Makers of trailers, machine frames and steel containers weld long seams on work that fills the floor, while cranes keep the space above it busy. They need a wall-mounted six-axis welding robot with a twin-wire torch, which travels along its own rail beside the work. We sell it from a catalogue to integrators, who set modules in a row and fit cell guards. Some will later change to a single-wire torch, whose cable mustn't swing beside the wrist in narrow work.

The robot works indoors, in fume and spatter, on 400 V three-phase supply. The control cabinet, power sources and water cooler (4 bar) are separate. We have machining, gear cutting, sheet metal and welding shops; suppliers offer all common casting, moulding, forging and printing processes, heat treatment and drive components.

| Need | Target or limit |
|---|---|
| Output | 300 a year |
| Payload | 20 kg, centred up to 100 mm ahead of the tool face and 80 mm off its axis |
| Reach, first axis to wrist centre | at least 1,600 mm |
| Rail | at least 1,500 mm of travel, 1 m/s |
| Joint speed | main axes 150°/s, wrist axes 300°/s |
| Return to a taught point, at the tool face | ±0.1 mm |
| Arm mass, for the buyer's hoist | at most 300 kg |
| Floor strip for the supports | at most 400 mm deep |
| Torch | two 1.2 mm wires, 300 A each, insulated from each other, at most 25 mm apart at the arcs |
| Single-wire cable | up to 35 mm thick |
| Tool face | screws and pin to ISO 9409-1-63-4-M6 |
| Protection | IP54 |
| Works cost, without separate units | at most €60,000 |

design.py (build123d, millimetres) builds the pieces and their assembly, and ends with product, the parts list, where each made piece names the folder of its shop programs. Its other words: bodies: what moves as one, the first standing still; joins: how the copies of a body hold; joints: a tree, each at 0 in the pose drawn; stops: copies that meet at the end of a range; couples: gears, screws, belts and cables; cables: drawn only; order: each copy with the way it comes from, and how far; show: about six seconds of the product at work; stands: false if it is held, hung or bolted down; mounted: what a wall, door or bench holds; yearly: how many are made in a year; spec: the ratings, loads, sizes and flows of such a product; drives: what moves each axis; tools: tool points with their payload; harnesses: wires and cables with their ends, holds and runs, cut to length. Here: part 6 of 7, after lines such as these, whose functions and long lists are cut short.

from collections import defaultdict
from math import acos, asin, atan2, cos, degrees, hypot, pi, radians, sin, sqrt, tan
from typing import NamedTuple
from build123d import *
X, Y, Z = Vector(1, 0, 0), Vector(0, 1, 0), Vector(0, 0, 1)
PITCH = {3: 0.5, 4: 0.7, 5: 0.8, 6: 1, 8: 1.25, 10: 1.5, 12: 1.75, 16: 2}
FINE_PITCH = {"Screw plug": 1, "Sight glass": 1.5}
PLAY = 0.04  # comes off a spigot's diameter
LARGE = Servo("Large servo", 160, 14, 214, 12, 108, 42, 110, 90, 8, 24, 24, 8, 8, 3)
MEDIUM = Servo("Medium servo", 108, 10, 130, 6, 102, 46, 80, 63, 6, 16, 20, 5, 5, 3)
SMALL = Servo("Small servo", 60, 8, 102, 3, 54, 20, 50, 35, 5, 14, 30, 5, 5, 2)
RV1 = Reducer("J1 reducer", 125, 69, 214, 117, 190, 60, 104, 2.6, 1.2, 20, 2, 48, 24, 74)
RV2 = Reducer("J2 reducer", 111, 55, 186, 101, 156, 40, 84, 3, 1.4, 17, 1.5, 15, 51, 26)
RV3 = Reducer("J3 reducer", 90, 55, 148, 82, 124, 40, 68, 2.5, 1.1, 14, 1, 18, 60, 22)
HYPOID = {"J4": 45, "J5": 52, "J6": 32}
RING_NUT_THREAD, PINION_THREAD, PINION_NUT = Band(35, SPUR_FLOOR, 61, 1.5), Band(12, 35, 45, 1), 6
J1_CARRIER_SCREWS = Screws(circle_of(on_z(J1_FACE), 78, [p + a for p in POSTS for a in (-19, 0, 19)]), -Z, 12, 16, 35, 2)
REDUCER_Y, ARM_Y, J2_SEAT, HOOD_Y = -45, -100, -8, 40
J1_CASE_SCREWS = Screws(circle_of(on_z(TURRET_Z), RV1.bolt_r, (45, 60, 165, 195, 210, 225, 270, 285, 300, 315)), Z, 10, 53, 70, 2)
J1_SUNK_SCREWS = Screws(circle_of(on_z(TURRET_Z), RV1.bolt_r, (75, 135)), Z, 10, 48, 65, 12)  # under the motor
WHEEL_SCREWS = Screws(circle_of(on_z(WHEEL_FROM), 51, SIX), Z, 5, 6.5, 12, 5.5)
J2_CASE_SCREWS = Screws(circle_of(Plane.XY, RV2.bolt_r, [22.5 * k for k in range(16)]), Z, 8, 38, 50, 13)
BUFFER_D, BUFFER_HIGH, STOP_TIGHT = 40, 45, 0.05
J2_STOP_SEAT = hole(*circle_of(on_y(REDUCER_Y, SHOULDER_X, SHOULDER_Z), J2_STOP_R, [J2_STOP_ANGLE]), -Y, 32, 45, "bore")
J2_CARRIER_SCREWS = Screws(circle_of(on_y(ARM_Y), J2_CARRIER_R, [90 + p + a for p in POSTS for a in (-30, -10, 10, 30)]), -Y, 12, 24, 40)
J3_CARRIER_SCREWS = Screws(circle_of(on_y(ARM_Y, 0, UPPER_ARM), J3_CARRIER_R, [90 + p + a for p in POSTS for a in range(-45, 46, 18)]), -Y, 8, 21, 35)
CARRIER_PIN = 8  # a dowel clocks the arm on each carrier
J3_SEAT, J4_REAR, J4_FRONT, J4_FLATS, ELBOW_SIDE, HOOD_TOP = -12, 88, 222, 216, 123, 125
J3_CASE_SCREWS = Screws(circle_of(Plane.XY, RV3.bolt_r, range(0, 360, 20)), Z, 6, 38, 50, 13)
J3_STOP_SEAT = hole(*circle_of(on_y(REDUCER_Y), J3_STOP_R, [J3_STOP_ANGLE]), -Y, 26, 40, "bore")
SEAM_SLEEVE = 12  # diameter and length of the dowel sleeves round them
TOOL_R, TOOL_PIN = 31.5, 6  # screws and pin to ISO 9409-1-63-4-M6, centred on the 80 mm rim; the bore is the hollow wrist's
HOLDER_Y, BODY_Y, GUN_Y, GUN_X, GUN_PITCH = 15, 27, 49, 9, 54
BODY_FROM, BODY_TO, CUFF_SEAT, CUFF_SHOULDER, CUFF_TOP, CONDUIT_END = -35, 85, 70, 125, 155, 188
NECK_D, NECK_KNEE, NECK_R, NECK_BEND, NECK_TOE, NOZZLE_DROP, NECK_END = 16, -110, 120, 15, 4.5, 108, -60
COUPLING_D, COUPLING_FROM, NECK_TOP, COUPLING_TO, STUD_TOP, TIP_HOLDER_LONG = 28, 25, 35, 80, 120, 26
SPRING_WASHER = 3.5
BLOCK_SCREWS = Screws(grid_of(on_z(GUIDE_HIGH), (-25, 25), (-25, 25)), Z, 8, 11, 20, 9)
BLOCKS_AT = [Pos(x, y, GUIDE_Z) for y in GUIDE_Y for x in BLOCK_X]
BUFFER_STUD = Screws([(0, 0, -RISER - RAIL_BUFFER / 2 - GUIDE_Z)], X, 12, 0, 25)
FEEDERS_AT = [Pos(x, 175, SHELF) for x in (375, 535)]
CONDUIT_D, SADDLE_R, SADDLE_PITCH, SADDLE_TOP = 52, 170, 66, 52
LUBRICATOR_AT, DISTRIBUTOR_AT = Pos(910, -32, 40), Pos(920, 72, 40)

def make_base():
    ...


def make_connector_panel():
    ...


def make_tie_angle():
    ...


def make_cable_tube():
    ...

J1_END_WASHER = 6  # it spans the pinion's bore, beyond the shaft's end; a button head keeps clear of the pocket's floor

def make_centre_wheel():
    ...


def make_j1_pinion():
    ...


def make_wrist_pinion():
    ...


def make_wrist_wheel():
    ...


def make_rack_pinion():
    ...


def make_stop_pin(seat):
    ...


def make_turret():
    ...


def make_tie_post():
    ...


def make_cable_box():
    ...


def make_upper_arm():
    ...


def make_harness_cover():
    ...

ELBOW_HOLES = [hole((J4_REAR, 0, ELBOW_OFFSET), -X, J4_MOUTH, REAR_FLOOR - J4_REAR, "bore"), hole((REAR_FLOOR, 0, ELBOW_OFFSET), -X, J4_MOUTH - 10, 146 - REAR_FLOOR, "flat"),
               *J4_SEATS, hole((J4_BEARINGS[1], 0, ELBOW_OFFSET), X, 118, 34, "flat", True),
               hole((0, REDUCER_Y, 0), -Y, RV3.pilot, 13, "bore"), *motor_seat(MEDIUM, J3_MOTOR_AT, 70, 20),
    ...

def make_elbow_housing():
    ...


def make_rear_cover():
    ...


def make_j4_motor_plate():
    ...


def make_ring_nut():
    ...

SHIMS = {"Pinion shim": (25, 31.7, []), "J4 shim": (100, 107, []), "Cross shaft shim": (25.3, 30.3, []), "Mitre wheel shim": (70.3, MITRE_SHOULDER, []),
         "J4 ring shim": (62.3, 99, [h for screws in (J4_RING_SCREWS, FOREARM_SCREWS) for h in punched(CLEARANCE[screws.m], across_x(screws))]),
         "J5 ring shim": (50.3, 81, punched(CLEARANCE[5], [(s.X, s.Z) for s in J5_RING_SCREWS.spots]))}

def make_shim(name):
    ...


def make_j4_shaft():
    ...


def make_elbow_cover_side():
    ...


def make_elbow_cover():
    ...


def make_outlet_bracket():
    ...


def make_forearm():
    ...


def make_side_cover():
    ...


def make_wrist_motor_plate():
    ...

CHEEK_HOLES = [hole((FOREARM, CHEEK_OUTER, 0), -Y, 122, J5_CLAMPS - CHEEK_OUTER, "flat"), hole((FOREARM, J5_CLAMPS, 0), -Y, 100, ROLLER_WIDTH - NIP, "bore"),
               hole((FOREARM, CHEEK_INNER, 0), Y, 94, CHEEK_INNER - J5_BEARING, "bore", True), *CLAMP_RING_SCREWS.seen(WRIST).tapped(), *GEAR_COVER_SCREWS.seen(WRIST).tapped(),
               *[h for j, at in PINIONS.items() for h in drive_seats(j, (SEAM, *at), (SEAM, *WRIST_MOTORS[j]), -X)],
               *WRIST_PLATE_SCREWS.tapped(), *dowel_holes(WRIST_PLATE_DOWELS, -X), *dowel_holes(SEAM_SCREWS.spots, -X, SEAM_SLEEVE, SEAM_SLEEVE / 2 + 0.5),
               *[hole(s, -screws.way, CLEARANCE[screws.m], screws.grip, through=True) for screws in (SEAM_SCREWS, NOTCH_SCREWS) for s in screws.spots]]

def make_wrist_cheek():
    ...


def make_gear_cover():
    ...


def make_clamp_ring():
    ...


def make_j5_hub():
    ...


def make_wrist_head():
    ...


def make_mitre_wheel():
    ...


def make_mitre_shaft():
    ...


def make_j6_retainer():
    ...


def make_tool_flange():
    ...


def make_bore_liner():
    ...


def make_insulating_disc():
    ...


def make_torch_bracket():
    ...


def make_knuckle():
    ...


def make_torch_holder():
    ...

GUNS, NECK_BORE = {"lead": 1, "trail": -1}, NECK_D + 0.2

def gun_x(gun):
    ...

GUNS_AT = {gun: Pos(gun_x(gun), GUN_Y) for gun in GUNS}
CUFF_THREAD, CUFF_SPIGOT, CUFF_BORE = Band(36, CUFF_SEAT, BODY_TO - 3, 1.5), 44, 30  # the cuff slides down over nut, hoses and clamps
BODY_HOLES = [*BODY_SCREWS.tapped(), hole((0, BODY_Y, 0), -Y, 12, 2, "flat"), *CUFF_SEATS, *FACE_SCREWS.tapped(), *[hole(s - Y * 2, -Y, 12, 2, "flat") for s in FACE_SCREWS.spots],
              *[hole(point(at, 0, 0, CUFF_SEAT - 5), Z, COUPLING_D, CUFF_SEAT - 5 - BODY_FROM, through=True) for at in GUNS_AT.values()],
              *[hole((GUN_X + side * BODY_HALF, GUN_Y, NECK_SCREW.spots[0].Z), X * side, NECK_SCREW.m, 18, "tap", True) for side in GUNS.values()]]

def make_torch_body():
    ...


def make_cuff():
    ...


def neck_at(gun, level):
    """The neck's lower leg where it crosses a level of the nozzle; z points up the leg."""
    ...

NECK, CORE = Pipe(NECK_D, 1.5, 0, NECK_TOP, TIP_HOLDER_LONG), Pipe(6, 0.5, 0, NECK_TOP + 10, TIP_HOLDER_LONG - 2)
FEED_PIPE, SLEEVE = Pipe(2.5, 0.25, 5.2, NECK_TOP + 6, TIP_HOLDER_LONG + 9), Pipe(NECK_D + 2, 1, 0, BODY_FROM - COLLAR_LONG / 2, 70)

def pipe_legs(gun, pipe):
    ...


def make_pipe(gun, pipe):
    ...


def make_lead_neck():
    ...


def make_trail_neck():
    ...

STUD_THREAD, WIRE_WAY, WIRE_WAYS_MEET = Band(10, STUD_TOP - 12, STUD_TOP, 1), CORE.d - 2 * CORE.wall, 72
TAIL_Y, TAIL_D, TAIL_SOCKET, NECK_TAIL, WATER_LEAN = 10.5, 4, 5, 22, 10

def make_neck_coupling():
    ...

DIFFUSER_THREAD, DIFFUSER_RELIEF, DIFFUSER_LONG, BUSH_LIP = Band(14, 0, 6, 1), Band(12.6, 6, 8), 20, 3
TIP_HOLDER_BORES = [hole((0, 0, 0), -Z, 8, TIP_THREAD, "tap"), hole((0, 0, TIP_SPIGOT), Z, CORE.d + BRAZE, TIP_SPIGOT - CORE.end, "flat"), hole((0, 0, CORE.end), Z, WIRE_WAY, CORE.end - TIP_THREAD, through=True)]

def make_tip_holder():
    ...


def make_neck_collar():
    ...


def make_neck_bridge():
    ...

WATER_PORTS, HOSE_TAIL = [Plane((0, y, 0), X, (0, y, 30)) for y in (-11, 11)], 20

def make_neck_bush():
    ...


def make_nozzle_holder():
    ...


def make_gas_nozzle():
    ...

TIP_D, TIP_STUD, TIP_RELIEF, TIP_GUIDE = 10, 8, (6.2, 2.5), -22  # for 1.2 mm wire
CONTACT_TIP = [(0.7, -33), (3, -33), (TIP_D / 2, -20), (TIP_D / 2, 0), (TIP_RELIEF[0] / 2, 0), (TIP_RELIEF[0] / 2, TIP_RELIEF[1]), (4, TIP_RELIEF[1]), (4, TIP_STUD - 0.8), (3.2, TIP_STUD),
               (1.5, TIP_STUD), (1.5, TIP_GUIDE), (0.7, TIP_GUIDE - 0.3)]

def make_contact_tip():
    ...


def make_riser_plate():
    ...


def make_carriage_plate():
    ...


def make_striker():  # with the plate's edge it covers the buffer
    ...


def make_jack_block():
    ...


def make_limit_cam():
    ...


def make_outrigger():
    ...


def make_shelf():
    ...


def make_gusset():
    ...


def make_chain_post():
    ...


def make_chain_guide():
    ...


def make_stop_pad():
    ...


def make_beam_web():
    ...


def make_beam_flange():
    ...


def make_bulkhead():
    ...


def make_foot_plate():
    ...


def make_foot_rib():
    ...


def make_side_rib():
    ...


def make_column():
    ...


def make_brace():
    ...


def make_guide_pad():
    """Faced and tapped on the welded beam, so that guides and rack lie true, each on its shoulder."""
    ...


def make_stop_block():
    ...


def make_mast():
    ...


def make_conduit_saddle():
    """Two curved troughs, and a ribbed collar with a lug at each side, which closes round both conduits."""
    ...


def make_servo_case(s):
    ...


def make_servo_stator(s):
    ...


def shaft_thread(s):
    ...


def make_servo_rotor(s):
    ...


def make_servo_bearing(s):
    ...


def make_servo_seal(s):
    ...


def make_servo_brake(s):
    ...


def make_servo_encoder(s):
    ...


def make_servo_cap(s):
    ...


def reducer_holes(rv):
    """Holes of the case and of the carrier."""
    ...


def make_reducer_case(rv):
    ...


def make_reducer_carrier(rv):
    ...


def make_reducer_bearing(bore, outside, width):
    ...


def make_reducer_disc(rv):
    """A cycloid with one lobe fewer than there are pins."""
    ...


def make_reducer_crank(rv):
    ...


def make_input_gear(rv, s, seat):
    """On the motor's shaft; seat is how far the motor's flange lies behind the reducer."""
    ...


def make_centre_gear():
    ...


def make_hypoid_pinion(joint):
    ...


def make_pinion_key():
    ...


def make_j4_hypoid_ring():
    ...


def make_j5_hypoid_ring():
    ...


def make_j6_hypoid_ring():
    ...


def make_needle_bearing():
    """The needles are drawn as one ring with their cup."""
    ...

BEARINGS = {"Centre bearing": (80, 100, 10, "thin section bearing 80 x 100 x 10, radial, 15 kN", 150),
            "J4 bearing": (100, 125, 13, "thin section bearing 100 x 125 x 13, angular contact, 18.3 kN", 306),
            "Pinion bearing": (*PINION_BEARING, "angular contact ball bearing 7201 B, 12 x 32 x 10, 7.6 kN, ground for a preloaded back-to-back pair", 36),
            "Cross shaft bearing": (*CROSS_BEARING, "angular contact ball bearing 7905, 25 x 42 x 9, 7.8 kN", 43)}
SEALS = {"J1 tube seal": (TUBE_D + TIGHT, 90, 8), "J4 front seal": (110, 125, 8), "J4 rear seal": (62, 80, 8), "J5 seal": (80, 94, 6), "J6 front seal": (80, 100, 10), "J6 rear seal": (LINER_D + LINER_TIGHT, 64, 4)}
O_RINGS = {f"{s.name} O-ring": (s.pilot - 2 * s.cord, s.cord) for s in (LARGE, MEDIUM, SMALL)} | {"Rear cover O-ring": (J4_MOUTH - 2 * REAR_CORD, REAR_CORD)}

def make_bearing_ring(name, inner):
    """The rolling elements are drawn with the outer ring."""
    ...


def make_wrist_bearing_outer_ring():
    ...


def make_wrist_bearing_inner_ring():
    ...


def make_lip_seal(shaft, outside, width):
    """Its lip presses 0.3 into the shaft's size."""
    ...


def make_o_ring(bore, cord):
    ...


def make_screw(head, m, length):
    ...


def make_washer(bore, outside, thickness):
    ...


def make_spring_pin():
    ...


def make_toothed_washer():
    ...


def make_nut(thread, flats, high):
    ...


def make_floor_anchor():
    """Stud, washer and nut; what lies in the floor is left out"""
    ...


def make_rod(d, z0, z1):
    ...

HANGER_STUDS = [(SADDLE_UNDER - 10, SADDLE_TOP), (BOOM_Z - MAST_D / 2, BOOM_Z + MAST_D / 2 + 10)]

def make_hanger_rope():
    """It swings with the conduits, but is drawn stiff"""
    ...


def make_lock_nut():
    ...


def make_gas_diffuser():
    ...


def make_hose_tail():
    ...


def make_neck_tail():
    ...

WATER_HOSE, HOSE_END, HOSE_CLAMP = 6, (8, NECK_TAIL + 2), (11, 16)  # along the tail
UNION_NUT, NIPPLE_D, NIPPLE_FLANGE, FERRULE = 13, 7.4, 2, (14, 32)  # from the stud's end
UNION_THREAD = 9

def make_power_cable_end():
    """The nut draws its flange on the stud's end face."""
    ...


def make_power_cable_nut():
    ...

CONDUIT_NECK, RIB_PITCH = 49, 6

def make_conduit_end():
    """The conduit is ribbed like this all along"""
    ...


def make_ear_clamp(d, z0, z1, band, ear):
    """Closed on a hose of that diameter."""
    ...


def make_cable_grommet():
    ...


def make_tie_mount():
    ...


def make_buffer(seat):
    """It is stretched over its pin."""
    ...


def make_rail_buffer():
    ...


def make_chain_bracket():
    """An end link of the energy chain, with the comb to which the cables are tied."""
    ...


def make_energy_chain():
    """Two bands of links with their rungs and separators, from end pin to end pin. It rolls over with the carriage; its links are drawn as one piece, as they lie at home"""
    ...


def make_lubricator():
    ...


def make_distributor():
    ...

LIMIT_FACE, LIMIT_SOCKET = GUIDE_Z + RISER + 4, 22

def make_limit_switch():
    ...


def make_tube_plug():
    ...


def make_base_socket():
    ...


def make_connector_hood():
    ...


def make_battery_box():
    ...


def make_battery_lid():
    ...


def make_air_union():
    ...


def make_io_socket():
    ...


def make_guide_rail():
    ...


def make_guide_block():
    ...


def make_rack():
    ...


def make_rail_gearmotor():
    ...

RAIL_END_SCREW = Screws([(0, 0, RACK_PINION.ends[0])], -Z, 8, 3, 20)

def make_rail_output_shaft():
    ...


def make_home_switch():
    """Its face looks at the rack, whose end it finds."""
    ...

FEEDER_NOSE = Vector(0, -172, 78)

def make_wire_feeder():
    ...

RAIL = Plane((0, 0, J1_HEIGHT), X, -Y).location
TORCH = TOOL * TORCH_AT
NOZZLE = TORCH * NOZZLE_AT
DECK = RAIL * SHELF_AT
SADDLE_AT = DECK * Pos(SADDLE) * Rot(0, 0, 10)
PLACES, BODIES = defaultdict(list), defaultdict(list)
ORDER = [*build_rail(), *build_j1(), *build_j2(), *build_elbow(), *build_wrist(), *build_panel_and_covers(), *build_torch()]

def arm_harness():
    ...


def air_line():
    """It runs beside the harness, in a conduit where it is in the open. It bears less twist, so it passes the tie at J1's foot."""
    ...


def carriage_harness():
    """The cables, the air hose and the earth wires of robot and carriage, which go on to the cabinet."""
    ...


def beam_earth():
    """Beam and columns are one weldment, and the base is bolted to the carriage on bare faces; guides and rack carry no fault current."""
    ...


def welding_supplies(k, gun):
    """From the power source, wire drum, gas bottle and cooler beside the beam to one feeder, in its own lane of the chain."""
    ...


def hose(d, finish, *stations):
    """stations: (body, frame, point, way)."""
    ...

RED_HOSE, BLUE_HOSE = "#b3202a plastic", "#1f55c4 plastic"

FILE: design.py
def torch_lines():
    """Each conduit holds a coaxial power cable with gas and wire liner, and the two water hoses of its neck; the outer hoses cool the nozzle."""
    for gun, side, feeder in zip(GUNS, (-1, 1), FEEDERS_AT):
        yield hose(CONDUIT_D, "black rubber", ("carriage", DECK * feeder, FEEDER_NOSE, -Y), ("carriage", RAIL, (145 + 78 * side, 405, 420), (-0.7, -0.1, 1)),
                   *[("carriage", SADDLE_AT * Pos(side * SADDLE_PITCH / 2, 0, -SADDLE_R) * Rot(bow, 0, 0), (0, 0, SADDLE_R), -Y) for bow in (-28, 28)],
                   ("carriage", RAIL, (112 + 28 * side, 110, 980 - 8 * side), (0.1, -1, 0.38)), ("upper arm", RAIL, (145 + 22 * side, -260, 1155 - 22 * side), (0, -1, 0.65)),
                   ("elbow", RAIL, (115 + 12 * side, -665 - 20 * side, 1560 - 20 * side), (-0.3, -0.9, 1)), ("flange", TORCH, (gun_x(gun), GUN_Y, CONDUIT_END), -Z))
        (upper, lower), leg, top = pipe_legs(gun, NECK), TORCH * neck_at(gun, NECK_END), TORCH * GUNS_AT[gun]
        yield hose(11, "black rubber", *[("flange", top, (0, 0, z), -Z) for z in (CONDUIT_END, STUD_TOP + FERRULE[1])])
        for finish, side in ((BLUE_HOSE, 1), (RED_HOSE, -1)):
            yield hose(WATER_HOSE, finish, *[("flange", top, (0, side * (TAIL_Y + bow), z), -Z) for bow, z in ((0, CONDUIT_END), (1, STUD_TOP), (0, COUPLING_TO + HOSE_END[1]))])
        yield hose(3.5, "steel", *[("flange", top, (0, 0, z), -Z) for z in (STUD_TOP, NECK.top - upper)], *[("flange", leg, (0, 0, z), -Z) for z in (NECK.end + lower, TIP_STUD)])
        yield hose(1.2, "copper", *[("flange", leg, (0, 0, z), -Z) for z in (TIP_STUD, CONTACT_TIP[0][1] - 12)])
    for finish, side, tail in zip((RED_HOSE, BLUE_HOSE), (-1, 1), WATER_PORTS):
        coupling, nipple = (("flange", TORCH, (-62 + 8 * side, GUN_Y - 20 + 0.3 * drop, 190 - drop), (0, 0.3, -1)) for drop in (-20, 20))
        yield hose(11, finish, ("carriage", DECK * FEEDERS_AT[0], (15 * side, -140, 25), -Y), ("carriage", SADDLE_AT, (7 * side, 80, -70), (0, -1, -0.6)),
                   ("carriage", RAIL, (75 + 7 * side, 140, 860), (0.5, -0.9, 1)), ("upper arm", RAIL, (205 + 7 * side, -260, 1105), (0, -1, 0.65)),
                   ("elbow", RAIL, (110 + 7 * side, -720, 1445), (-0.3, -0.8, 1)), coupling)
        yield hose(15, "brass", coupling, nipple)
        yield hose(12, "black rubber", nipple, ("flange", TORCH, (-70, GUN_Y + 10 * side, 10), (0.2, 0, -1)), ("flange", TORCH, (-20, GUN_Y + 26 * side, -90), (0.6, 0, -1)), ("flange", NOZZLE * tail.location, (0, 0, HOSE_TAIL), -Z))


def grease_lines():
    """From the pump to the distributor, and on to the nearer guide blocks; the lines to the others and to the pinion are left out"""
    block = RAIL * DISTRIBUTOR_AT
    yield hose(6, "white plastic", ("carriage", RAIL * LUBRICATOR_AT, (10, 62, 12), Y), ("carriage", block, (0, -15, 12), Y))
    for x, at in zip((-20, -40), BLOCKS_AT[1::2]):
        yield hose(4, "white plastic", ("carriage", block, (x, 27, 12), Y), ("carriage", block, (x - 90, 75 + x, 0), (-1, 0, -0.6)), ("carriage", RAIL * at, (56, 0, 42), -X))


HARNESSES = [arm_harness(), air_line(), carriage_harness(), beam_earth(), *[welding_supplies(k, gun) for k, gun in enumerate(GUNS, 1)]]
CABLES = [*torch_lines(), *grease_lines()]

# =========================================================================================== pieces
YELLOW, GREY, GREEN, SLATE = "#f2cf1d paint", "#3d4246 paint", "#17782f paint", "#46536b paint"
IRON, DUCTILE, CAST_AL, AL = "cast iron", "ductile iron", "aluminium A356", "aluminium 6061-T6"
DC01, S235, ALLOY, CASE_STEEL = "steel DC01", "mild steel S235", "alloy steel 42CrMo4", "case-hardening steel 16MnCr5"
MADE = {
    "Base": (IRON, GREY), "Connector panel": (DC01, GREY), "Tie angle": (DC01, "zinc steel"), "Cable tube": ("steel C45", "blackened steel"),
    "Centre wheel": (CASE_STEEL, "steel"), "J1 pinion": (CASE_STEEL, "steel"), "Turret": (DUCTILE, YELLOW), "Cable box": (DC01, YELLOW), "Tie post": (DC01, "zinc steel"),
    "Upper arm": (DUCTILE, YELLOW), "Harness cover": (DC01, YELLOW), **{f"{joint} stop pin": ("structural steel S355", "blackened steel") for joint in ("J2", "J3")},
    "Elbow housing": (CAST_AL, YELLOW), "Rear cover": (AL, YELLOW), "J4 motor plate": (AL, "aluminium"), "J4 shaft": (ALLOY, "blackened steel"), "Elbow cover": (DC01, YELLOW),
    "Elbow cover side": (DC01, YELLOW), "Outlet bracket": (DC01, YELLOW), "Ring nut": ("steel C45", "steel"), "Wrist pinion": (CASE_STEEL, "steel"), "Wrist wheel": (CASE_STEEL, "steel"),
    "Forearm": (CAST_AL, YELLOW), "Side cover": (DC01, YELLOW), "Wrist motor plate": (AL, "aluminium"), "Wrist cheek": (CAST_AL, YELLOW), "Gear cover": (AL, YELLOW),
    "Clamp ring": ("steel C45", "steel"), "J5 hub": (ALLOY, YELLOW), "Wrist head": (CAST_AL, YELLOW), "Mitre shaft": (ALLOY, "steel"), "Mitre wheel": (ALLOY, "steel"),
    "J6 retainer": ("steel C45", "blackened steel"), "Tool flange": (ALLOY, "blackened steel"), "Bore liner": ("steel C45", "nickel"),
    "Insulating disc": ("phenolic laminate", "black plastic"), "Torch bracket": (AL, "aluminium"), "Knuckle": (AL, "aluminium"), "Torch holder": (AL, "aluminium"),
    "Torch body": ("phenolic laminate", "#23272e plastic"), "Cuff": ("acetal (POM)", "black plastic"), "Lead neck": ("copper", "copper"), "Trail neck": ("copper", "copper"),
    "Neck bridge": ("phenolic laminate", "#b89b72 plastic"), "Neck bush": ("PTFE", "#77746c plastic"),
    "Nozzle holder": ("brass C360", "brass"), "Gas nozzle": ("copper", "copper"), "Contact tip": ("copper", "copper"),
    "Riser plate": (S235, SLATE), "Carriage plate": (S235, SLATE), "Shelf": (S235, GREEN), "Gusset": (S235, GREEN), "Mast": (S235, "#aab2bd paint"), "Conduit saddle": ("PA12", "#e0b81e plastic"),
    "Beam web": (S235, GREEN), "Stop pad": (S235, GREEN), "Chain post": (S235, GREEN), "Beam flange": (S235, GREEN), "Bulkhead": (S235, GREEN), "Guide pad": (S235, GREEN),
    "Foot plate": (S235, GREEN), "Foot rib": (S235, GREEN), "Side rib": (S235, GREEN), "Column": (S235, GREEN), "Brace": (S235, GREEN),
    "Stop block": (S235, "blackened steel"), "Rack pinion": (CASE_STEEL, "blackened steel"),
    "Striker": (S235, SLATE), "Jack block": (S235, SLATE), "Limit cam": (S235, GREEN), "Chain guide": (S235, GREEN), "Outrigger": (S235, "#e8e8e4 paint"),
    "Neck coupling": ("brass C360", "brass"), "Tip holder": ("copper", "copper"), "Neck collar": ("phenolic laminate", "#b89b72 plastic"),
    **{f"{gun.capitalize()} {pipe}": ("copper", "copper") for gun in GUNS for pipe in ("core", "feed pipe")}, **{name: ("stainless spring steel 301", "ground steel") for name in SHIMS},
}


def thread(male, d, pitch, start, end):
    return {"male": male, "d": d, "pitch": pitch, "from": start, "to": end}


def stud(band):
    return [thread(True, band.d, band.pitch, (0, 0, band.start), (0, 0, band.end))]


def threads(holes):
    return [thread(False, h.d, h.pitch, h.at, h.at - h.way * h.depth) for h in holes if h.kind == "tap"]


def unit(name, finish, grams, material="steel", tapped=()):
    return {"bought": name, "finish": finish, "material": material, "grams": grams} | ({"threads": list(tapped)} if tapped else {})


PIECES = {name: {"folder": name.lower().replace(" ", "_"), "material": material, "finish": finish} for name, (material, finish) in MADE.items()}
PIECES["Contact tip"]["threads"] = [thread(True, 8, PITCH[8], (0, 0, TIP_RELIEF[1]), (0, 0, TIP_STUD))]
for piece, band in (("Ring nut", RING_NUT_THREAD), ("Cuff", CUFF_THREAD), ("Neck coupling", STUD_THREAD)):
    PIECES[piece]["threads"] = stud(band)
for piece, holes in (("Tip holder", TIP_HOLDER_BORES), ("Torch body", BODY_HOLES), ("Elbow housing", ELBOW_HOLES), ("Wrist cheek", CHEEK_HOLES)):
    PIECES[piece]["threads"] = threads(holes)
for size, name, grams in ((LARGE, "AC servo motor 400 V, 18 N m and 12 A at stall, 4100 rpm at most, with 24 V brake and absolute encoder, oil-tight shaft", (3000, 6200, 3300, 2200, 40, 450, 180, 6)),
                          (MEDIUM, "AC servo motor 400 V, 5.5 N m and 4 A at stall, 4500 rpm at most, with 24 V brake and absolute encoder, oil-tight shaft", (950, 1900, 1000, 700, 40, 220, 60, 4)),
                          (SMALL, "AC servo motor 400 V, 1.3 N m and 1.5 A at stall, 5000 rpm at most, with 24 V brake and absolute encoder, oil-tight shaft", (280, 560, 260, 300, 12, 30, 9, 3))):
    looks = (("case", "#1b1c1f paint", "aluminium"), ("stator", "copper", "steel"), ("rotor", "steel", "steel"), ("brake", "zinc steel", "steel"),
             ("encoder", "green plastic", "FR4"), ("cap", "#d42a3a plastic", "PBT-GF30"), ("bearing", "ground steel", "bearing steel"), ("seal", "black rubber", "rubber FKM"))
    for (part, finish, material), mass in zip(looks, grams):
        PIECES[f"{size.name} {part}"] = unit(name, finish, mass, material, threads(shaft_thread(size)) if part == "rotor" else ())
for size, name, grams in ((RV1, "hollow cycloidal reducer 31:1, 1176 N m, 2940 N m at start and stop, with main bearings", (6500, 7600, 1550, 430, 330, 40, 850, 150)),
                          (RV2, "cycloidal reducer 137:1, 1225 N m, 3060 N m at start and stop, with main bearings", (5700, 4400, 1100, 470, 260, 25, 130)),
                          (RV3, "cycloidal reducer 134:1, 600 N m, with main bearings", (3800, 2700, 700, 300, 210, 20, 55))):
    looks = (("case", "blackened steel"), ("carrier", "blackened steel"), ("disc", "ground steel"), ("crank", "steel"), ("main bearing", "ground steel"), ("seal", "black rubber"),
             ("centre gear" if size is RV1 else "input gear", "steel"), ("centre bearing", "ground steel"))
    tapped = dict(zip(("case", "carrier"), reducer_holes(size))) | {"centre gear": WHEEL_SCREWS.tapped(8)}
    for (part, finish), mass in zip(looks, grams):
        PIECES[f"{size.name} {part}"] = unit(name, finish, mass, "rubber NBR" if part == "seal" else "steel", threads(tapped.get(part, ())))
for joint, grams in (("J4", (145, 2100)), ("J5", (190, 420)), ("J6", (190, 590))):
    name = f"hypoid reducer set {HYPOID[joint]}:1, hardened and lapped as a pair"
    PIECES[f"{joint} hypoid pinion"] = unit(name, "steel", grams[0], tapped=stud(PINION_THREAD))
    PIECES[f"{joint} hypoid ring"] = unit(name, "steel", grams[1])
for piece, (*_, name, grams) in BEARINGS.items():
    PIECES |= {f"{piece} {ring} ring": unit(name, "ground steel", share * grams, "bearing steel") for ring, share in (("outer", 0.65), ("inner", 0.35))}
for piece, (shaft, outside, width) in SEALS.items():
    PIECES[piece] = unit(f"rotary shaft seal {shaft:.0f} x {outside} x {width}, type A, nbr", "black rubber", round(outside * width / 20), "rubber NBR")

for piece, (bore, cord) in O_RINGS.items():
    PIECES[piece] = {"bought": f"ORING {bore}x{cord}", "material": "rubber NBR"}
REDUCER_SCREWS = {screws.name for screws in (J1_CARRIER_SCREWS, J1_CASE_SCREWS, J1_SUNK_SCREWS, J2_CARRIER_SCREWS, J2_CASE_SCREWS, J3_CARRIER_SCREWS, J3_CASE_SCREWS)}
for piece in PLACES:
    head, _, size = piece.rpartition(" ")
    standard = {"Screw": "ISO4762", "Button screw": "ISO7380", "Countersunk screw": "ISO10642", "Set screw": "ISO4026", "Hexagon bolt": "ISO4017"}.get(head)
    if standard:
        PIECES[piece] = {"bought": f"{standard} {size}" + " 12.9" * (piece in REDUCER_SCREWS), "finish": "zinc steel" if head == "Hexagon bolt" else "blackened steel"}
GUIDE = "profile rail and carriage 35, standard, 2720 long, 49.5 kN"
CROSSED_ROLLERS = "crossed roller bearing 70 x 100 x 13, split outer ring, 27.7 kN"
GEARMOTOR = "AC servo gearmotor 400 V 2 kW with brake, encoder and bevel planetary gearbox 25:1, 150 N m"
CONNECTOR, BATTERY_BOX = "heavy-duty connector 24B with modular crimp insert, 500 V 16 A", "panel battery box 4 x C with spring contacts, 0.5 A resettable fuse and lid"
UNION, IO_SOCKET = "bulkhead push-in union for 6 mm hose, M12x1", "M23 panel socket, 19 poles, M20x1"
POWER_CABLE = "crimped end of coaxial welding cable, 300 A, with its captive union nut M10x1"
ENERGY_CHAIN = "energy chain 250 x 45 inside, radius 180, 21 links of 68, with separators and two end brackets"
LIMIT_SWITCH, LUBRICATOR = "inductive switch M18x1, 24 V PNP, normally closed, 8 mm range, M12 socket", "self-contained timed grease lubricator with its 250 cm3 cartridge"
PIECES |= {
    "Slotted screw M4x12": unit("slotted pan head screw ISO1580 M4x12", "nickel", 2, tapped=[thread(True, 4, PITCH[4], (0, 0, 0), (0, 0, -12))]),
    "Screw plug M10x8": unit("taper screw plug DIN906 M10x1, steel, hexagon socket 5", "blackened steel", 4, tapped=[thread(True, 10, FINE_PITCH["Screw plug"], (0, 0, 0), (0, 0, -8))]),
    "Sight glass M16x7": unit("oil sight glass M16x1.5 with its gasket", "#2a2622 plastic", 8, "PA6", [thread(True, 16, FINE_PITCH["Sight glass"], (0, 0, 0), (0, 0, -7))]),
    "Eye bolt M10x17": unit("eye bolt DIN580 M10, 230 kg, steel C15E, zinc-plated", "zinc steel", 93, tapped=[thread(True, 10, PITCH[10], (0, 0, 0), (0, 0, -17))]),
    "Washer M16": {"bought": "ISO7089 M16"}, "Lock nut": {"bought": "ISO7040 M6"}, "Nut M5": {"bought": "ISO4032 M5"}, "Nut M6": {"bought": "ISO4032 M6"}, "Pinion nut": {"bought": "ISO4035 M12x1"},
    "Dowel": {"bought": "ISO2338 5x16"}, "Flange pin": {"bought": "ISO2338 6x16"}, "Carrier dowel": {"bought": "ISO2338 8x16"},
    "Spring pin": unit("slotted spring pin ISO 8752 5 x 16, heavy duty, 17.54 kN", "blackened steel", 1.5, "spring steel"),
    "Base dowel": {"bought": "ISO2338 12x30"}, "Dowel sleeve": unit("ground dowel sleeve 12 x 8.5 x 12", "ground steel", 5),
    "Pinion key": unit("parallel key DIN6885 A 4 x 4 x 16, steel C45", "steel", 1.9, "steel C45"), "Needle bearing": unit("drawn cup needle bearing HK1512, 15 x 21 x 12", "steel", 11, "bearing steel"),
    "Neck tail": unit("hose barb 4 mm with brazing spigot", "brass", 1.3, "brass"), "Ear clamp": unit("stepless ear clamp 50 x 7", "stainless steel", 8, "stainless steel 304"),
    "Power cable end": unit(POWER_CABLE, "copper", 20, "copper"),
    "Power cable nut": unit(POWER_CABLE, "brass", 9, "brass", [thread(False, STUD_THREAD.d, STUD_THREAD.pitch, (0, 0, -UNION_THREAD), (0, 0, NIPPLE_FLANGE))]),
    "Water hose end": unit("end of braided coolant hose 6 x 4, 10 bar", "black rubber", 0.4, "rubber EPDM"),
    "Water hose clamp": unit("stepless ear clamp 6.5 x 5", "stainless steel", 0.6, "stainless steel 304"),
    "Gas diffuser": unit("threaded gas diffuser M14x1, alumina ceramic", "white ceramic", 11, "ceramic", [thread(False, DIFFUSER_THREAD.d, DIFFUSER_THREAD.pitch, (0, 0, 0), (0, 0, DIFFUSER_THREAD.end))]),
    "Conduit end": unit("moulded end of ribbed conduit hose 52", "black rubber", 35, "rubber CR"),
    **{f"{gun.capitalize()} sleeve": unit("silicone shrink sleeve 16 x 1, 200 C, 4 kV", "#b98d62 plastic", 9, "silicone") for gun in GUNS},
    "Rail buffer": unit("cellular polyurethane crane buffer 80 x 80 on an M12 stud, 500 J in 50 mm", "#2a2b2d plastic", 400, "TPU", [thread(True, BUFFER_STUD.m, PITCH[BUFFER_STUD.m], (0, 0, 0), (0, 0, -BUFFER_STUD.length))]),
    "Energy chain": unit(ENERGY_CHAIN, "black plastic", 4700, "PA6-GF30"), "Chain bracket": unit(ENERGY_CHAIN, "black plastic", 260, "PA6-GF30"),
    "Limit switch": unit(LIMIT_SWITCH, "nickel", 70, "brass", [thread(True, 18, 1, (0, 0, LIMIT_FACE), (0, 0, 10))]), "Limit switch nut": unit(LIMIT_SWITCH, "nickel", 8, "brass", [thread(False, 18, 1, (0, 0, 0), (0, 0, 4))]),
    "Lubricator": unit(LUBRICATOR, "#eceeea plastic", 900, "PA6-GF30"), "Grease cartridge": unit(LUBRICATOR, "#d42a3a plastic", 280, "PP"),
    "Grease distributor": unit("progressive grease distributor, five outlets", "aluminium", 300, "aluminium"),
    "Hanger rope": unit("wire rope 4 mm with two swaged M6 studs", "zinc steel", 100, tapped=[thread(True, 6, PITCH[6], (0, 0, a), (0, 0, b)) for a, b in HANGER_STUDS]),
    "Hose tail": unit("crimp hose tail 6 mm with brazing spigot", "brass", 12, "brass"), "Cable grommet": unit("rubber grommet for a 56 mm tube", "black rubber", 10, "rubber NBR"),
    "End washer M6": unit("large washer ISO7093 M6", "zinc steel", 3), "Toothed washer": unit("toothed lock washer DIN6797 A 6.4", "zinc steel", 0.3),
    "Spring washer M16": unit("lock washer DIN127 B 16, pressed flat", "zinc steel", 9),
    "Thick end washer M8": unit("shaft end washer 8.4 x 40 x 6, steel C45", "blackened steel", 57, "steel C45"),
    "End washer M8": unit("shaft end washer 8.4 x 40 x 3", "zinc steel", 28), "Large washer M10": unit("large washer ISO7093 M10", "zinc steel", 12),
    "Tie mount": unit("screw-on cable tie mount 32 x 16", "black plastic", 4, "PA6"),
    **{f"{joint} buffer": unit(f"urethane tube {BUFFER_D} x {seat.d} x {BUFFER_HIGH}, 95 Shore A", "black rubber", grams, "TPU") for joint, seat, grams in (("J2", J2_STOP_SEAT, 25), ("J3", J3_STOP_SEAT, 40))},
    "Base socket": unit(CONNECTOR, "#8d949b paint", 320, "aluminium"), "Connector hood": unit(CONNECTOR, "#8d949b paint", 480, "aluminium"),
    "Battery box": unit(BATTERY_BOX, "black plastic", 90, "ABS"), "Battery lid": unit(BATTERY_BOX, "black plastic", 25, "ABS"),
    "Backup cell": unit("alkaline cell C (LR14) 1.5 V", "nickel", 66),
    "Air union": unit(UNION, "brass", 25, "brass", [thread(True, 12, 1, (0, 0, 0), (0, 0, -16))]), "Air union nut": unit(UNION, "brass", 4, "brass", [thread(False, 12, 1, (0, 0, 0), (0, 0, 4))]),
    "IO socket": unit(IO_SOCKET, "nickel", 45, "brass", [thread(True, 20, 1, (0, 0, 0), (0, 0, -10))]), "IO socket nut": unit(IO_SOCKET, "nickel", 6, "brass", [thread(False, 20, 1, (0, 0, 0), (0, 0, 4))]),
    "Guide rail": unit(GUIDE, "ground steel", 17140, "bearing steel"), "Guide block": unit(GUIDE, "ground steel", 1450, "bearing steel", threads(BLOCK_SCREWS.tapped())),
    "Rack": unit("rack module 4, 39 x 39, hardened and ground", "blackened steel", 28260),
    "Rail gearmotor": unit(GEARMOTOR, "#4a525c paint", 17000, "aluminium"), "Rail output shaft": unit(GEARMOTOR, "steel", 1200, tapped=threads(RAIL_END_SCREW.tapped())),
    "Wrist bearing outer ring": unit(CROSSED_ROLLERS, "ground steel", 200, "bearing steel"), "Wrist bearing inner ring": unit(CROSSED_ROLLERS, "ground steel", 150, "bearing steel"),
    "Home switch": unit("inductive switch 40 x 40 on its foot, 24 V PNP, 20 mm range, M12 socket", "#a9adb0 plastic", 140, "PBT-GF30"),
    "Floor anchor": unit("bonded anchor M20 with washer and nut, the part above the floor", "blackened steel", 210),
    "Tube plug": unit("ribbed plug for 42 mm tube", "black plastic", 9, "LDPE"), "Wire feeder": unit("four-roll MIG wire feeder 42 V", "#22252a paint", 7000, "aluminium"),
}

if __name__ == "__main__":
    def copies(name, piece):
        return [place * piece for place in PLACES[name]]

    assembly = Compound(children=[
        *copies("Foot plate", make_foot_plate()),  # Foot plate
        *copies("Column", make_column()),  # Column
        *copies("Foot rib", make_foot_rib()),  # Foot rib
        *copies("Side rib", make_side_rib()),  # Side rib
        *copies("Floor anchor", make_floor_anchor()),  # Floor anchor
        *copies("Beam flange", make_beam_flange()),  # Beam flange
        *copies("Brace", make_brace()),  # Brace
        *copies("Beam web", make_beam_web()),  # Beam web
        *copies("Bulkhead", make_bulkhead()),  # Bulkhead
        *copies("Guide pad", make_guide_pad()),  # Guide pad
        *copies("Stop pad", make_stop_pad()),  # Stop pad
        *copies("Limit cam", make_limit_cam()),  # Limit cam
        *copies("Chain guide", make_chain_guide()),  # Chain guide
        *copies("Chain bracket", make_chain_bracket()),  # Chain bracket
        *copies("Screw M6x12", make_screw("Screw", 6, 12)),  # Screw M6x12
        *copies("Guide rail", make_guide_rail()),  # Guide rail
        *copies("Screw M8x30", make_screw("Screw", 8, 30)),  # Screw M8x30
        *copies("Rack", make_rack()),  # Rack
        *copies("Screw M8x45", make_screw("Screw", 8, 45)),  # Screw M8x45
        *copies("Guide block", make_guide_block()),  # Guide block
        *copies("Stop block", make_stop_block()),  # Stop block
        *copies("Screw M10x80", make_screw("Screw", 10, 80)),  # Screw M10x80
        *copies("Rail buffer", make_rail_buffer()),  # Rail buffer
        *copies("Carriage plate", make_carriage_plate()),  # Carriage plate
        *copies("Shelf", make_shelf()),  # Shelf
        *copies("Gusset", make_gusset()),  # Gusset
        *copies("Mast", make_mast()),  # Mast
        *copies("Chain post", make_chain_post()),  # Chain post
        *copies("Striker", make_striker()),  # Striker
        *copies("Riser plate", make_riser_plate()),  # Riser plate
        *copies("Jack block", make_jack_block()),  # Jack block
        *copies("Rail gearmotor", make_rail_gearmotor()),  # Rail gearmotor
        *copies("Rail output shaft", make_rail_output_shaft()),  # Rail output shaft
        *copies("Screw M12x30", make_screw("Screw", 12, 30)),  # Screw M12x30
        *copies("Screw M8x25", make_screw("Screw", 8, 25)),  # Screw M8x25
        *copies("Rack pinion", make_rack_pinion()),  # Rack pinion
        *copies("End washer M8", make_washer(8.4, 40, 3)),  # End washer M8
        *copies("Screw M8x20", make_screw("Screw", 8, 20)),  # Screw M8x20
        *copies("Home switch", make_home_switch()),  # Home switch
        *copies("Screw M5x16", make_screw("Screw", 5, 16)),  # Screw M5x16
        *copies("Screw M6x30", make_screw("Screw", 6, 30)),  # Screw M6x30
        *copies("Nut M6", make_nut(6, 10, 5.2)),  # Nut M6
        *copies("Limit switch", make_limit_switch()),  # Limit switch
        *copies("Limit switch nut", make_nut(18, 24, 4)),  # Limit switch nut
        *copies("Tie mount", make_tie_mount()),  # Tie mount
        *copies("Button screw M5x10", make_screw("Button screw", 5, 10)),  # Button screw M5x10
        *copies("Energy chain", make_energy_chain()),  # Energy chain
        *copies("Outrigger", make_outrigger()),  # Outrigger
        *copies("Lubricator", make_lubricator()),  # Lubricator
        *copies("Grease cartridge", make_rod(52, 0, 125)),  # Grease cartridge
        *copies("Screw M5x10", make_screw("Screw", 5, 10)),  # Screw M5x10
        *copies("Grease distributor", make_distributor()),  # Grease distributor
        *copies("Screw M5x30", make_screw("Screw", 5, 30)),  # Screw M5x30
        *copies("Base", make_base()),  # Base
        *copies("Cable tube", make_cable_tube()),  # Cable tube
        *copies("Cable grommet", make_cable_grommet()),  # Cable grommet
        *copies("J1 reducer case", make_reducer_case(RV1)),  # J1 reducer case
        *copies("J1 reducer carrier", make_reducer_carrier(RV1)),  # J1 reducer carrier
        *copies("J1 reducer seal", make_lip_seal(RV1.output - PLAY, 2 * RV1.pin_circle, 5)),  # J1 reducer seal
        *copies("J1 reducer main bearing", make_reducer_bearing(2 * RV1.pin_circle - 16, 2 * RV1.pin_circle, 8.8)),  # J1 reducer main bearing
        *copies("J1 reducer centre bearing", make_reducer_bearing(*BEARINGS["Centre bearing"][:3])),  # J1 reducer centre bearing
        *copies("J1 reducer crank", make_reducer_crank(RV1)),  # J1 reducer crank
        *copies("J1 reducer disc", make_reducer_disc(RV1)),  # J1 reducer disc
        *copies("Screw M12x35", make_screw("Screw", 12, 35)),  # Screw M12x35
        *copies("Base dowel", make_rod(12, 0, 30)),  # Base dowel
        *copies("Washer M16", make_washer(17, 30, 3)),  # Washer M16
        *copies("Spring washer M16", make_washer(16.2, 27.4, SPRING_WASHER)),  # Spring washer M16
        *copies("Toothed washer", make_toothed_washer()),  # Toothed washer
        *copies("Hexagon bolt M16x55", make_screw("Hexagon bolt", 16, 55)),  # Hexagon bolt M16x55
        *copies("J1 reducer centre gear", make_centre_gear()),  # J1 reducer centre gear
        *copies("Centre wheel", make_centre_wheel()),  # Centre wheel
        *copies("Screw M5x12", make_screw("Screw", 5, 12)),  # Screw M5x12
        *copies("Centre bearing outer ring", make_bearing_ring("Centre bearing", inner=False)),  # Centre bearing outer ring
        *copies("Centre bearing inner ring", make_bearing_ring("Centre bearing", inner=True)),  # Centre bearing inner ring
        *copies("Turret", make_turret()),  # Turret
        *copies("J1 tube seal", make_lip_seal(*SEALS["J1 tube seal"])),  # J1 tube seal
        *copies("Screw M10x70", make_screw("Screw", 10, 70)),  # Screw M10x70
        *copies("Screw M10x65", make_screw("Screw", 10, 65)),  # Screw M10x65
        *copies("Screw plug M10x8", make_screw("Screw plug", 10, 8)),  # Screw plug M10x8
        *copies("Eye bolt M10x17", make_screw("Eye bolt", 10, 17)),  # Eye bolt M10x17
        *copies("Large servo O-ring", make_o_ring(*O_RINGS["Large servo O-ring"])),  # Large servo O-ring
        *copies("Tie post", make_tie_post()),  # Tie post
        *copies("Button screw M5x8", make_screw("Button screw", 5, 8)),  # Button screw M5x8
        *copies("Large servo case", make_servo_case(LARGE)),  # Large servo case
        *copies("Large servo stator", make_servo_stator(LARGE)),  # Large servo stator
        *copies("Large servo brake", make_servo_brake(LARGE)),  # Large servo brake
        *copies("Large servo encoder", make_servo_encoder(LARGE)),  # Large servo encoder
        *copies("Large servo cap", make_servo_cap(LARGE)),  # Large servo cap
        *copies("Large servo rotor", make_servo_rotor(LARGE)),  # Large servo rotor
        *copies("Large servo bearing", make_servo_bearing(LARGE)),  # Large servo bearing
        *copies("Large servo seal", make_servo_seal(LARGE)),  # Large servo seal
        *copies("J1 pinion", make_j1_pinion()),  # J1 pinion
        *copies("Thick end washer M8", make_washer(8.4, 40, J1_END_WASHER)),  # Thick end washer M8
        *copies("Button screw M8x35", make_screw("Button screw", 8, 35)),  # Button screw M8x35
        *copies("Screw M8x35", make_screw("Screw", 8, 35)),  # Screw M8x35
        *copies("J2 reducer case", make_reducer_case(RV2)),  # J2 reducer case
        *copies("J2 reducer carrier", make_reducer_carrier(RV2)),  # J2 reducer carrier
        *copies("J2 reducer seal", make_lip_seal(RV2.output - PLAY, 2 * RV2.pin_circle, 5)),  # J2 reducer seal
        *copies("J2 reducer main bearing", make_reducer_bearing(2 * RV2.pin_circle - 16, 2 * RV2.pin_circle, 8.8)),  # J2 reducer main bearing
        *copies("J2 reducer crank", make_reducer_crank(RV2)),  # J2 reducer crank
        *copies("J2 reducer disc", make_reducer_disc(RV2)),  # J2 reducer disc
        *copies("Screw M8x50", make_screw("Screw", 8, 50)),  # Screw M8x50
        *copies("J2 reducer input gear", make_input_gear(RV2, LARGE, J2_SEAT - REDUCER_Y)),  # J2 reducer input gear
        *copies("J2 stop pin", make_stop_pin(J2_STOP_SEAT)),  # J2 stop pin
        *copies("J2 buffer", make_buffer(J2_STOP_SEAT)),  # J2 buffer
        *copies("J3 stop pin", make_stop_pin(J3_STOP_SEAT)),  # J3 stop pin
        *copies("J3 buffer", make_buffer(J3_STOP_SEAT)),  # J3 buffer
        *copies("Screw M10x45", make_screw("Screw", 10, 45)),  # Screw M10x45
        *copies("Upper arm", make_upper_arm()),  # Upper arm
        *copies("Screw M12x40", make_screw("Screw", 12, 40)),  # Screw M12x40
        *copies("Carrier dowel", make_rod(CARRIER_PIN, 0, 16)),  # Carrier dowel
        *copies("Elbow housing", make_elbow_housing()),  # Elbow housing
        *copies("J4 bearing outer ring", make_bearing_ring("J4 bearing", inner=False)),  # J4 bearing outer ring
        *copies("J4 bearing inner ring", make_bearing_ring("J4 bearing", inner=True)),  # J4 bearing inner ring
        *copies("J4 front seal", make_lip_seal(*SEALS["J4 front seal"])),  # J4 front seal
        *copies("J4 shaft", make_j4_shaft()),  # J4 shaft
        *copies("J4 shim", make_shim("J4 shim")),  # J4 shim
        *copies("J4 ring shim", make_shim("J4 ring shim")),  # J4 ring shim
        *copies("J4 hypoid ring", make_j4_hypoid_ring()),  # J4 hypoid ring
        *copies("Screw M6x20", make_screw("Screw", 6, 20)),  # Screw M6x20
        *copies("Forearm", make_forearm()),  # Forearm
        *copies("Screw M8x100", make_screw("Screw", 8, 100)),  # Screw M8x100
        *copies("J4 hypoid pinion", make_hypoid_pinion("J4")),  # J4 hypoid pinion
        *copies("Wrist wheel", make_wrist_wheel()),  # Wrist wheel
        *copies("Pinion bearing outer ring", make_bearing_ring("Pinion bearing", inner=False)),  # Pinion bearing outer ring
        *copies("Pinion bearing inner ring", make_bearing_ring("Pinion bearing", inner=True)),  # Pinion bearing inner ring
        *copies("Pinion key", make_pinion_key()),  # Pinion key
        *copies("Needle bearing", make_needle_bearing()),  # Needle bearing
        *copies("Pinion shim", make_shim("Pinion shim")),  # Pinion shim
        *copies("Ring nut", make_ring_nut()),  # Ring nut
        *copies("Pinion nut", make_nut(PINION_THREAD.d, 18, PINION_NUT)),  # Pinion nut
        *copies("Dowel", make_rod(5, 0, 16)),  # Dowel
        *copies("J4 motor plate", make_j4_motor_plate()),  # J4 motor plate
        *copies("Small servo case", make_servo_case(SMALL)),  # Small servo case
        *copies("Small servo stator", make_servo_stator(SMALL)),  # Small servo stator
        *copies("Small servo brake", make_servo_brake(SMALL)),  # Small servo brake
        *copies("Small servo encoder", make_servo_encoder(SMALL)),  # Small servo encoder
        *copies("Small servo cap", make_servo_cap(SMALL)),  # Small servo cap
        *copies("Small servo rotor", make_servo_rotor(SMALL)),  # Small servo rotor
        *copies("Small servo bearing", make_servo_bearing(SMALL)),  # Small servo bearing
        *copies("Small servo seal", make_servo_seal(SMALL)),  # Small servo seal
        *copies("Wrist pinion", make_wrist_pinion()),  # Wrist pinion
        *copies("Screw M5x25", make_screw("Screw", 5, 25)),  # Screw M5x25
        *copies("Small servo O-ring", make_o_ring(*O_RINGS["Small servo O-ring"])),  # Small servo O-ring
        *copies("Rear cover O-ring", make_o_ring(*O_RINGS["Rear cover O-ring"])),  # Rear cover O-ring
        *copies("Rear cover", make_rear_cover()),  # Rear cover
        *copies("J4 rear seal", make_lip_seal(*SEALS["J4 rear seal"])),  # J4 rear seal
        *copies("Sight glass M16x7", make_screw("Sight glass", 16, 7)),  # Sight glass M16x7
        *copies("J3 reducer case", make_reducer_case(RV3)),  # J3 reducer case
        *copies("J3 reducer carrier", make_reducer_carrier(RV3)),  # J3 reducer carrier
        *copies("J3 reducer seal", make_lip_seal(RV3.output - PLAY, 2 * RV3.pin_circle, 5)),  # J3 reducer seal
        *copies("J3 reducer main bearing", make_reducer_bearing(2 * RV3.pin_circle - 16, 2 * RV3.pin_circle, 8.8)),  # J3 reducer main bearing
        *copies("J3 reducer crank", make_reducer_crank(RV3)),  # J3 reducer crank
        *copies("J3 reducer disc", make_reducer_disc(RV3)),  # J3 reducer disc
        *copies("Screw M6x50", make_screw("Screw", 6, 50)),  # Screw M6x50
        *copies("Medium servo case", make_servo_case(MEDIUM)),  # Medium servo case
        *copies("Medium servo stator", make_servo_stator(MEDIUM)),  # Medium servo stator
        *copies("Medium servo brake", make_servo_brake(MEDIUM)),  # Medium servo brake
        *copies("Medium servo encoder", make_servo_encoder(MEDIUM)),  # Medium servo encoder
        *copies("Medium servo cap", make_servo_cap(MEDIUM)),  # Medium servo cap
        *copies("Medium servo rotor", make_servo_rotor(MEDIUM)),  # Medium servo rotor
        *copies("Medium servo bearing", make_servo_bearing(MEDIUM)),  # Medium servo bearing
        *copies("Medium servo seal", make_servo_seal(MEDIUM)),  # Medium servo seal
        *copies("J3 reducer input gear", make_input_gear(RV3, MEDIUM, J3_SEAT - REDUCER_Y)),  # J3 reducer input gear
        *copies("Screw M5x20", make_screw("Screw", 5, 20)),  # Screw M5x20
        *copies("Medium servo O-ring", make_o_ring(*O_RINGS["Medium servo O-ring"])),  # Medium servo O-ring
        *copies("Outlet bracket", make_outlet_bracket()),  # Outlet bracket
        *copies("IO socket", make_io_socket()),  # IO socket
        *copies("IO socket nut", make_nut(20, 24, 4)),  # IO socket nut
        *copies("Air union", make_air_union()),  # Air union
        *copies("Air union nut", make_nut(12, 17, 4)),  # Air union nut
        *copies("J5 hub", make_j5_hub()),  # J5 hub
        *copies("Cross shaft bearing outer ring", make_bearing_ring("Cross shaft bearing", inner=False)),  # Cross shaft bearing outer ring
        *copies("Cross shaft bearing inner ring", make_bearing_ring("Cross shaft bearing", inner=True)),  # Cross shaft bearing inner ring
        *copies("Cross shaft shim", make_shim("Cross shaft shim")),  # Cross shaft shim
        *copies("Mitre shaft", make_mitre_shaft()),  # Mitre shaft
        *copies("Spring pin", make_spring_pin()),  # Spring pin
        *copies("Mitre wheel", make_mitre_wheel()),  # Mitre wheel
        *copies("Bore liner", make_bore_liner()),  # Bore liner
        *copies("Mitre wheel shim", make_shim("Mitre wheel shim")),  # Mitre wheel shim
        *copies("Wrist bearing outer ring", make_wrist_bearing_outer_ring()),  # Wrist bearing outer ring
        *copies("Wrist bearing inner ring", make_wrist_bearing_inner_ring()),  # Wrist bearing inner ring
        *copies("Tool flange", make_tool_flange()),  # Tool flange
        *copies("Screw M4x35", make_screw("Screw", 4, 35)),  # Screw M4x35
        *copies("Wrist head", make_wrist_head()),  # Wrist head
        *copies("J6 rear seal", make_lip_seal(*SEALS["J6 rear seal"])),  # J6 rear seal
        *copies("Countersunk screw M5x16", make_screw("Countersunk screw", 5, 16)),  # Countersunk screw M5x16
        *copies("J6 retainer", make_j6_retainer()),  # J6 retainer
        *copies("J6 front seal", make_lip_seal(*SEALS["J6 front seal"])),  # J6 front seal
        *copies("Screw M4x20", make_screw("Screw", 4, 20)),  # Screw M4x20
        *copies("Wrist cheek", make_wrist_cheek()),  # Wrist cheek
        *copies("Clamp ring", make_clamp_ring()),  # Clamp ring
        *copies("Countersunk screw M4x12", make_screw("Countersunk screw", 4, 12)),  # Countersunk screw M4x12
        *copies("J5 seal", make_lip_seal(*SEALS["J5 seal"])),  # J5 seal
        *copies("J5 ring shim", make_shim("J5 ring shim")),  # J5 ring shim
        *copies("J5 hypoid ring", make_j5_hypoid_ring()),  # J5 hypoid ring
        *copies("J5 hypoid pinion", make_hypoid_pinion("J5")),  # J5 hypoid pinion
        *copies("J6 hypoid pinion", make_hypoid_pinion("J6")),  # J6 hypoid pinion
        *copies("J6 hypoid ring", make_j6_hypoid_ring()),  # J6 hypoid ring
        *copies("Wrist motor plate", make_wrist_motor_plate()),  # Wrist motor plate
        *copies("Dowel sleeve", make_washer(8.5, SEAM_SLEEVE, SEAM_SLEEVE)),  # Dowel sleeve
        *copies("Screw M8x55", make_screw("Screw", 8, 55)),  # Screw M8x55
        *copies("Screw M6x25", make_screw("Screw", 6, 25)),  # Screw M6x25
        *copies("Button screw M5x6", make_screw("Button screw", 5, 6)),  # Button screw M5x6
        *copies("Gear cover", make_gear_cover()),  # Gear cover
        *copies("Screw M4x10", make_screw("Screw", 4, 10)),  # Screw M4x10
        *copies("Connector panel", make_connector_panel()),  # Connector panel
        *copies("Tie angle", make_tie_angle()),  # Tie angle
        *copies("Base socket", make_base_socket()),  # Base socket
        *copies("Screw M4x8", make_screw("Screw", 4, 8)),  # Screw M4x8
        *copies("Battery box", make_battery_box()),  # Battery box
        *copies("Screw M6x8", make_screw("Screw", 6, 8)),  # Screw M6x8
        *copies("Backup cell", make_rod(26.2, -46, 4)),  # Backup cell
        *copies("Battery lid", make_battery_lid()),  # Battery lid
        *copies("Slotted screw M4x12", make_screw("Slotted screw", 4, 12)),  # Slotted screw M4x12
        *copies("Cable box", make_cable_box()),  # Cable box
        *copies("Harness cover", make_harness_cover()),  # Harness cover
        *copies("Elbow cover", make_elbow_cover()),  # Elbow cover
        *copies("Elbow cover side", make_elbow_cover_side()),  # Elbow cover side
        *copies("Side cover", make_side_cover()),  # Side cover
        *copies("Button screw M4x8", make_screw("Button screw", 4, 8)),  # Button screw M4x8
        *copies("Connector hood", make_connector_hood()),  # Connector hood
        *copies("Nozzle holder", make_nozzle_holder()),  # Nozzle holder
        *copies("Hose tail", make_hose_tail()),  # Hose tail
        *copies("Neck bush", make_neck_bush()),  # Neck bush
        *copies("Lead neck", make_lead_neck()),  # Lead neck
        *copies("Lead core", make_pipe("lead", CORE)),  # Lead core
        *copies("Lead feed pipe", make_pipe("lead", FEED_PIPE)),  # Lead feed pipe
        *copies("Neck coupling", make_neck_coupling()),  # Neck coupling
        *copies("Neck collar", make_neck_collar()),  # Neck collar
        *copies("Tip holder", make_tip_holder()),  # Tip holder
        *copies("Neck tail", make_neck_tail()),  # Neck tail
        *copies("Lead sleeve", make_pipe("lead", SLEEVE)),  # Lead sleeve
        *copies("Trail neck", make_trail_neck()),  # Trail neck
        *copies("Trail core", make_pipe("trail", CORE)),  # Trail core
        *copies("Trail feed pipe", make_pipe("trail", FEED_PIPE)),  # Trail feed pipe
        *copies("Trail sleeve", make_pipe("trail", SLEEVE)),  # Trail sleeve
        *copies("Gas diffuser", make_gas_diffuser()),  # Gas diffuser
        *copies("Neck bridge", make_neck_bridge()),  # Neck bridge
        *copies("Screw M5x40", make_screw("Screw", 5, 40)),  # Screw M5x40
        *copies("Nut M5", make_nut(5, 8, 4.7)),  # Nut M5
        *copies("Contact tip", make_contact_tip()),  # Contact tip
        *copies("Gas nozzle", make_gas_nozzle()),  # Gas nozzle
        *copies("Set screw M4x6", make_screw("Set screw", 4, 6)),  # Set screw M4x6
        *copies("Torch body", make_torch_body()),  # Torch body
        *copies("Set screw M6x12", make_screw("Set screw", 6, 12)),  # Set screw M6x12
        *copies("Power cable end", make_power_cable_end()),  # Power cable end
        *copies("Power cable nut", make_power_cable_nut()),  # Power cable nut
        *copies("Water hose end", make_washer(TAIL_D - 0.2, WATER_HOSE, HOSE_END[1] - HOSE_END[0])),  # Water hose end
        *copies("Water hose clamp", make_ear_clamp(WATER_HOSE, *HOSE_CLAMP, 0.5, 2)),  # Water hose clamp
        *copies("Cuff", make_cuff()),  # Cuff
        *copies("Conduit end", make_conduit_end()),  # Conduit end
        *copies("Ear clamp", make_ear_clamp(CONDUIT_NECK, CUFF_SHOULDER + 4, CUFF_SHOULDER + 11, 0.8, 4)),  # Ear clamp
        *copies("Torch holder", make_torch_holder()),  # Torch holder
        *copies("Hanger rope", make_hanger_rope()),  # Hanger rope
        *copies("Conduit saddle", make_conduit_saddle()),  # Conduit saddle
        *copies("End washer M6", make_washer(6.4, 18, 1.6)),  # End washer M6
        *copies("Lock nut", make_lock_nut()),  # Lock nut
        *copies("Flange pin", make_rod(TOOL_PIN, 0, 16)),  # Flange pin
        *copies("Insulating disc", make_insulating_disc()),  # Insulating disc
        *copies("Torch bracket", make_torch_bracket()),  # Torch bracket
        *copies("Screw M6x40", make_screw("Screw", 6, 40)),  # Screw M6x40
        *copies("Knuckle", make_knuckle()),  # Knuckle
        *copies("Set screw M10x16", make_screw("Set screw", 10, 16)),  # Set screw M10x16
        *copies("Large washer M10", make_washer(10.5, 30, 2.5)),  # Large washer M10
        *copies("Wire feeder", make_wire_feeder()),  # Wire feeder
        *copies("Screw M8x12", make_screw("Screw", 8, 12)),  # Screw M8x12
        *copies("Tube plug", make_tube_plug()),  # Tube plug
    ])

# Torques at the joints: the motor's, through its gearing at 80% (hypoids 65%), or the reducer's rating if that is less.
# The amplifiers limit the peaks to what the reducers, and the hypoid pinions and their bearings, bear.
# On the wall, 20 kg at full stretch ask 1300 N m of J1: its motor holds that, and the reducer for part of a cycle. With the torch it stays within its rating.
RATINGS = {"J1": (1176, 2940, 195), "J2": (1225, 3060, 175), "J3": (590, 1500, 180), "J4": (60, 100, 360), "J5": (70, 110, 360), "J6": (35, 50, 550)}

# Rail and J1 to J6, seconds, arc on: the torch swings over the seam, comes down, welds along the rail and round a corner, and goes home.
WELD_PASS = [((0, -49, -27, 60, 65, -9, 63), 1.1, False), ((100, -18, -8, 13, 31, 6, 35), 0.7, False), ((1100, -18, -8, 13, 31, 6, 35), 1.6, True),
             ((1100, 8, -4, 17, -3, 29, 27), 0.7, True), ((1100, 12, -32, 55, -34, 35, -1), 0.7, True), ((0, 0, 0, 0, 0, 0, 0), 1.7, False)]
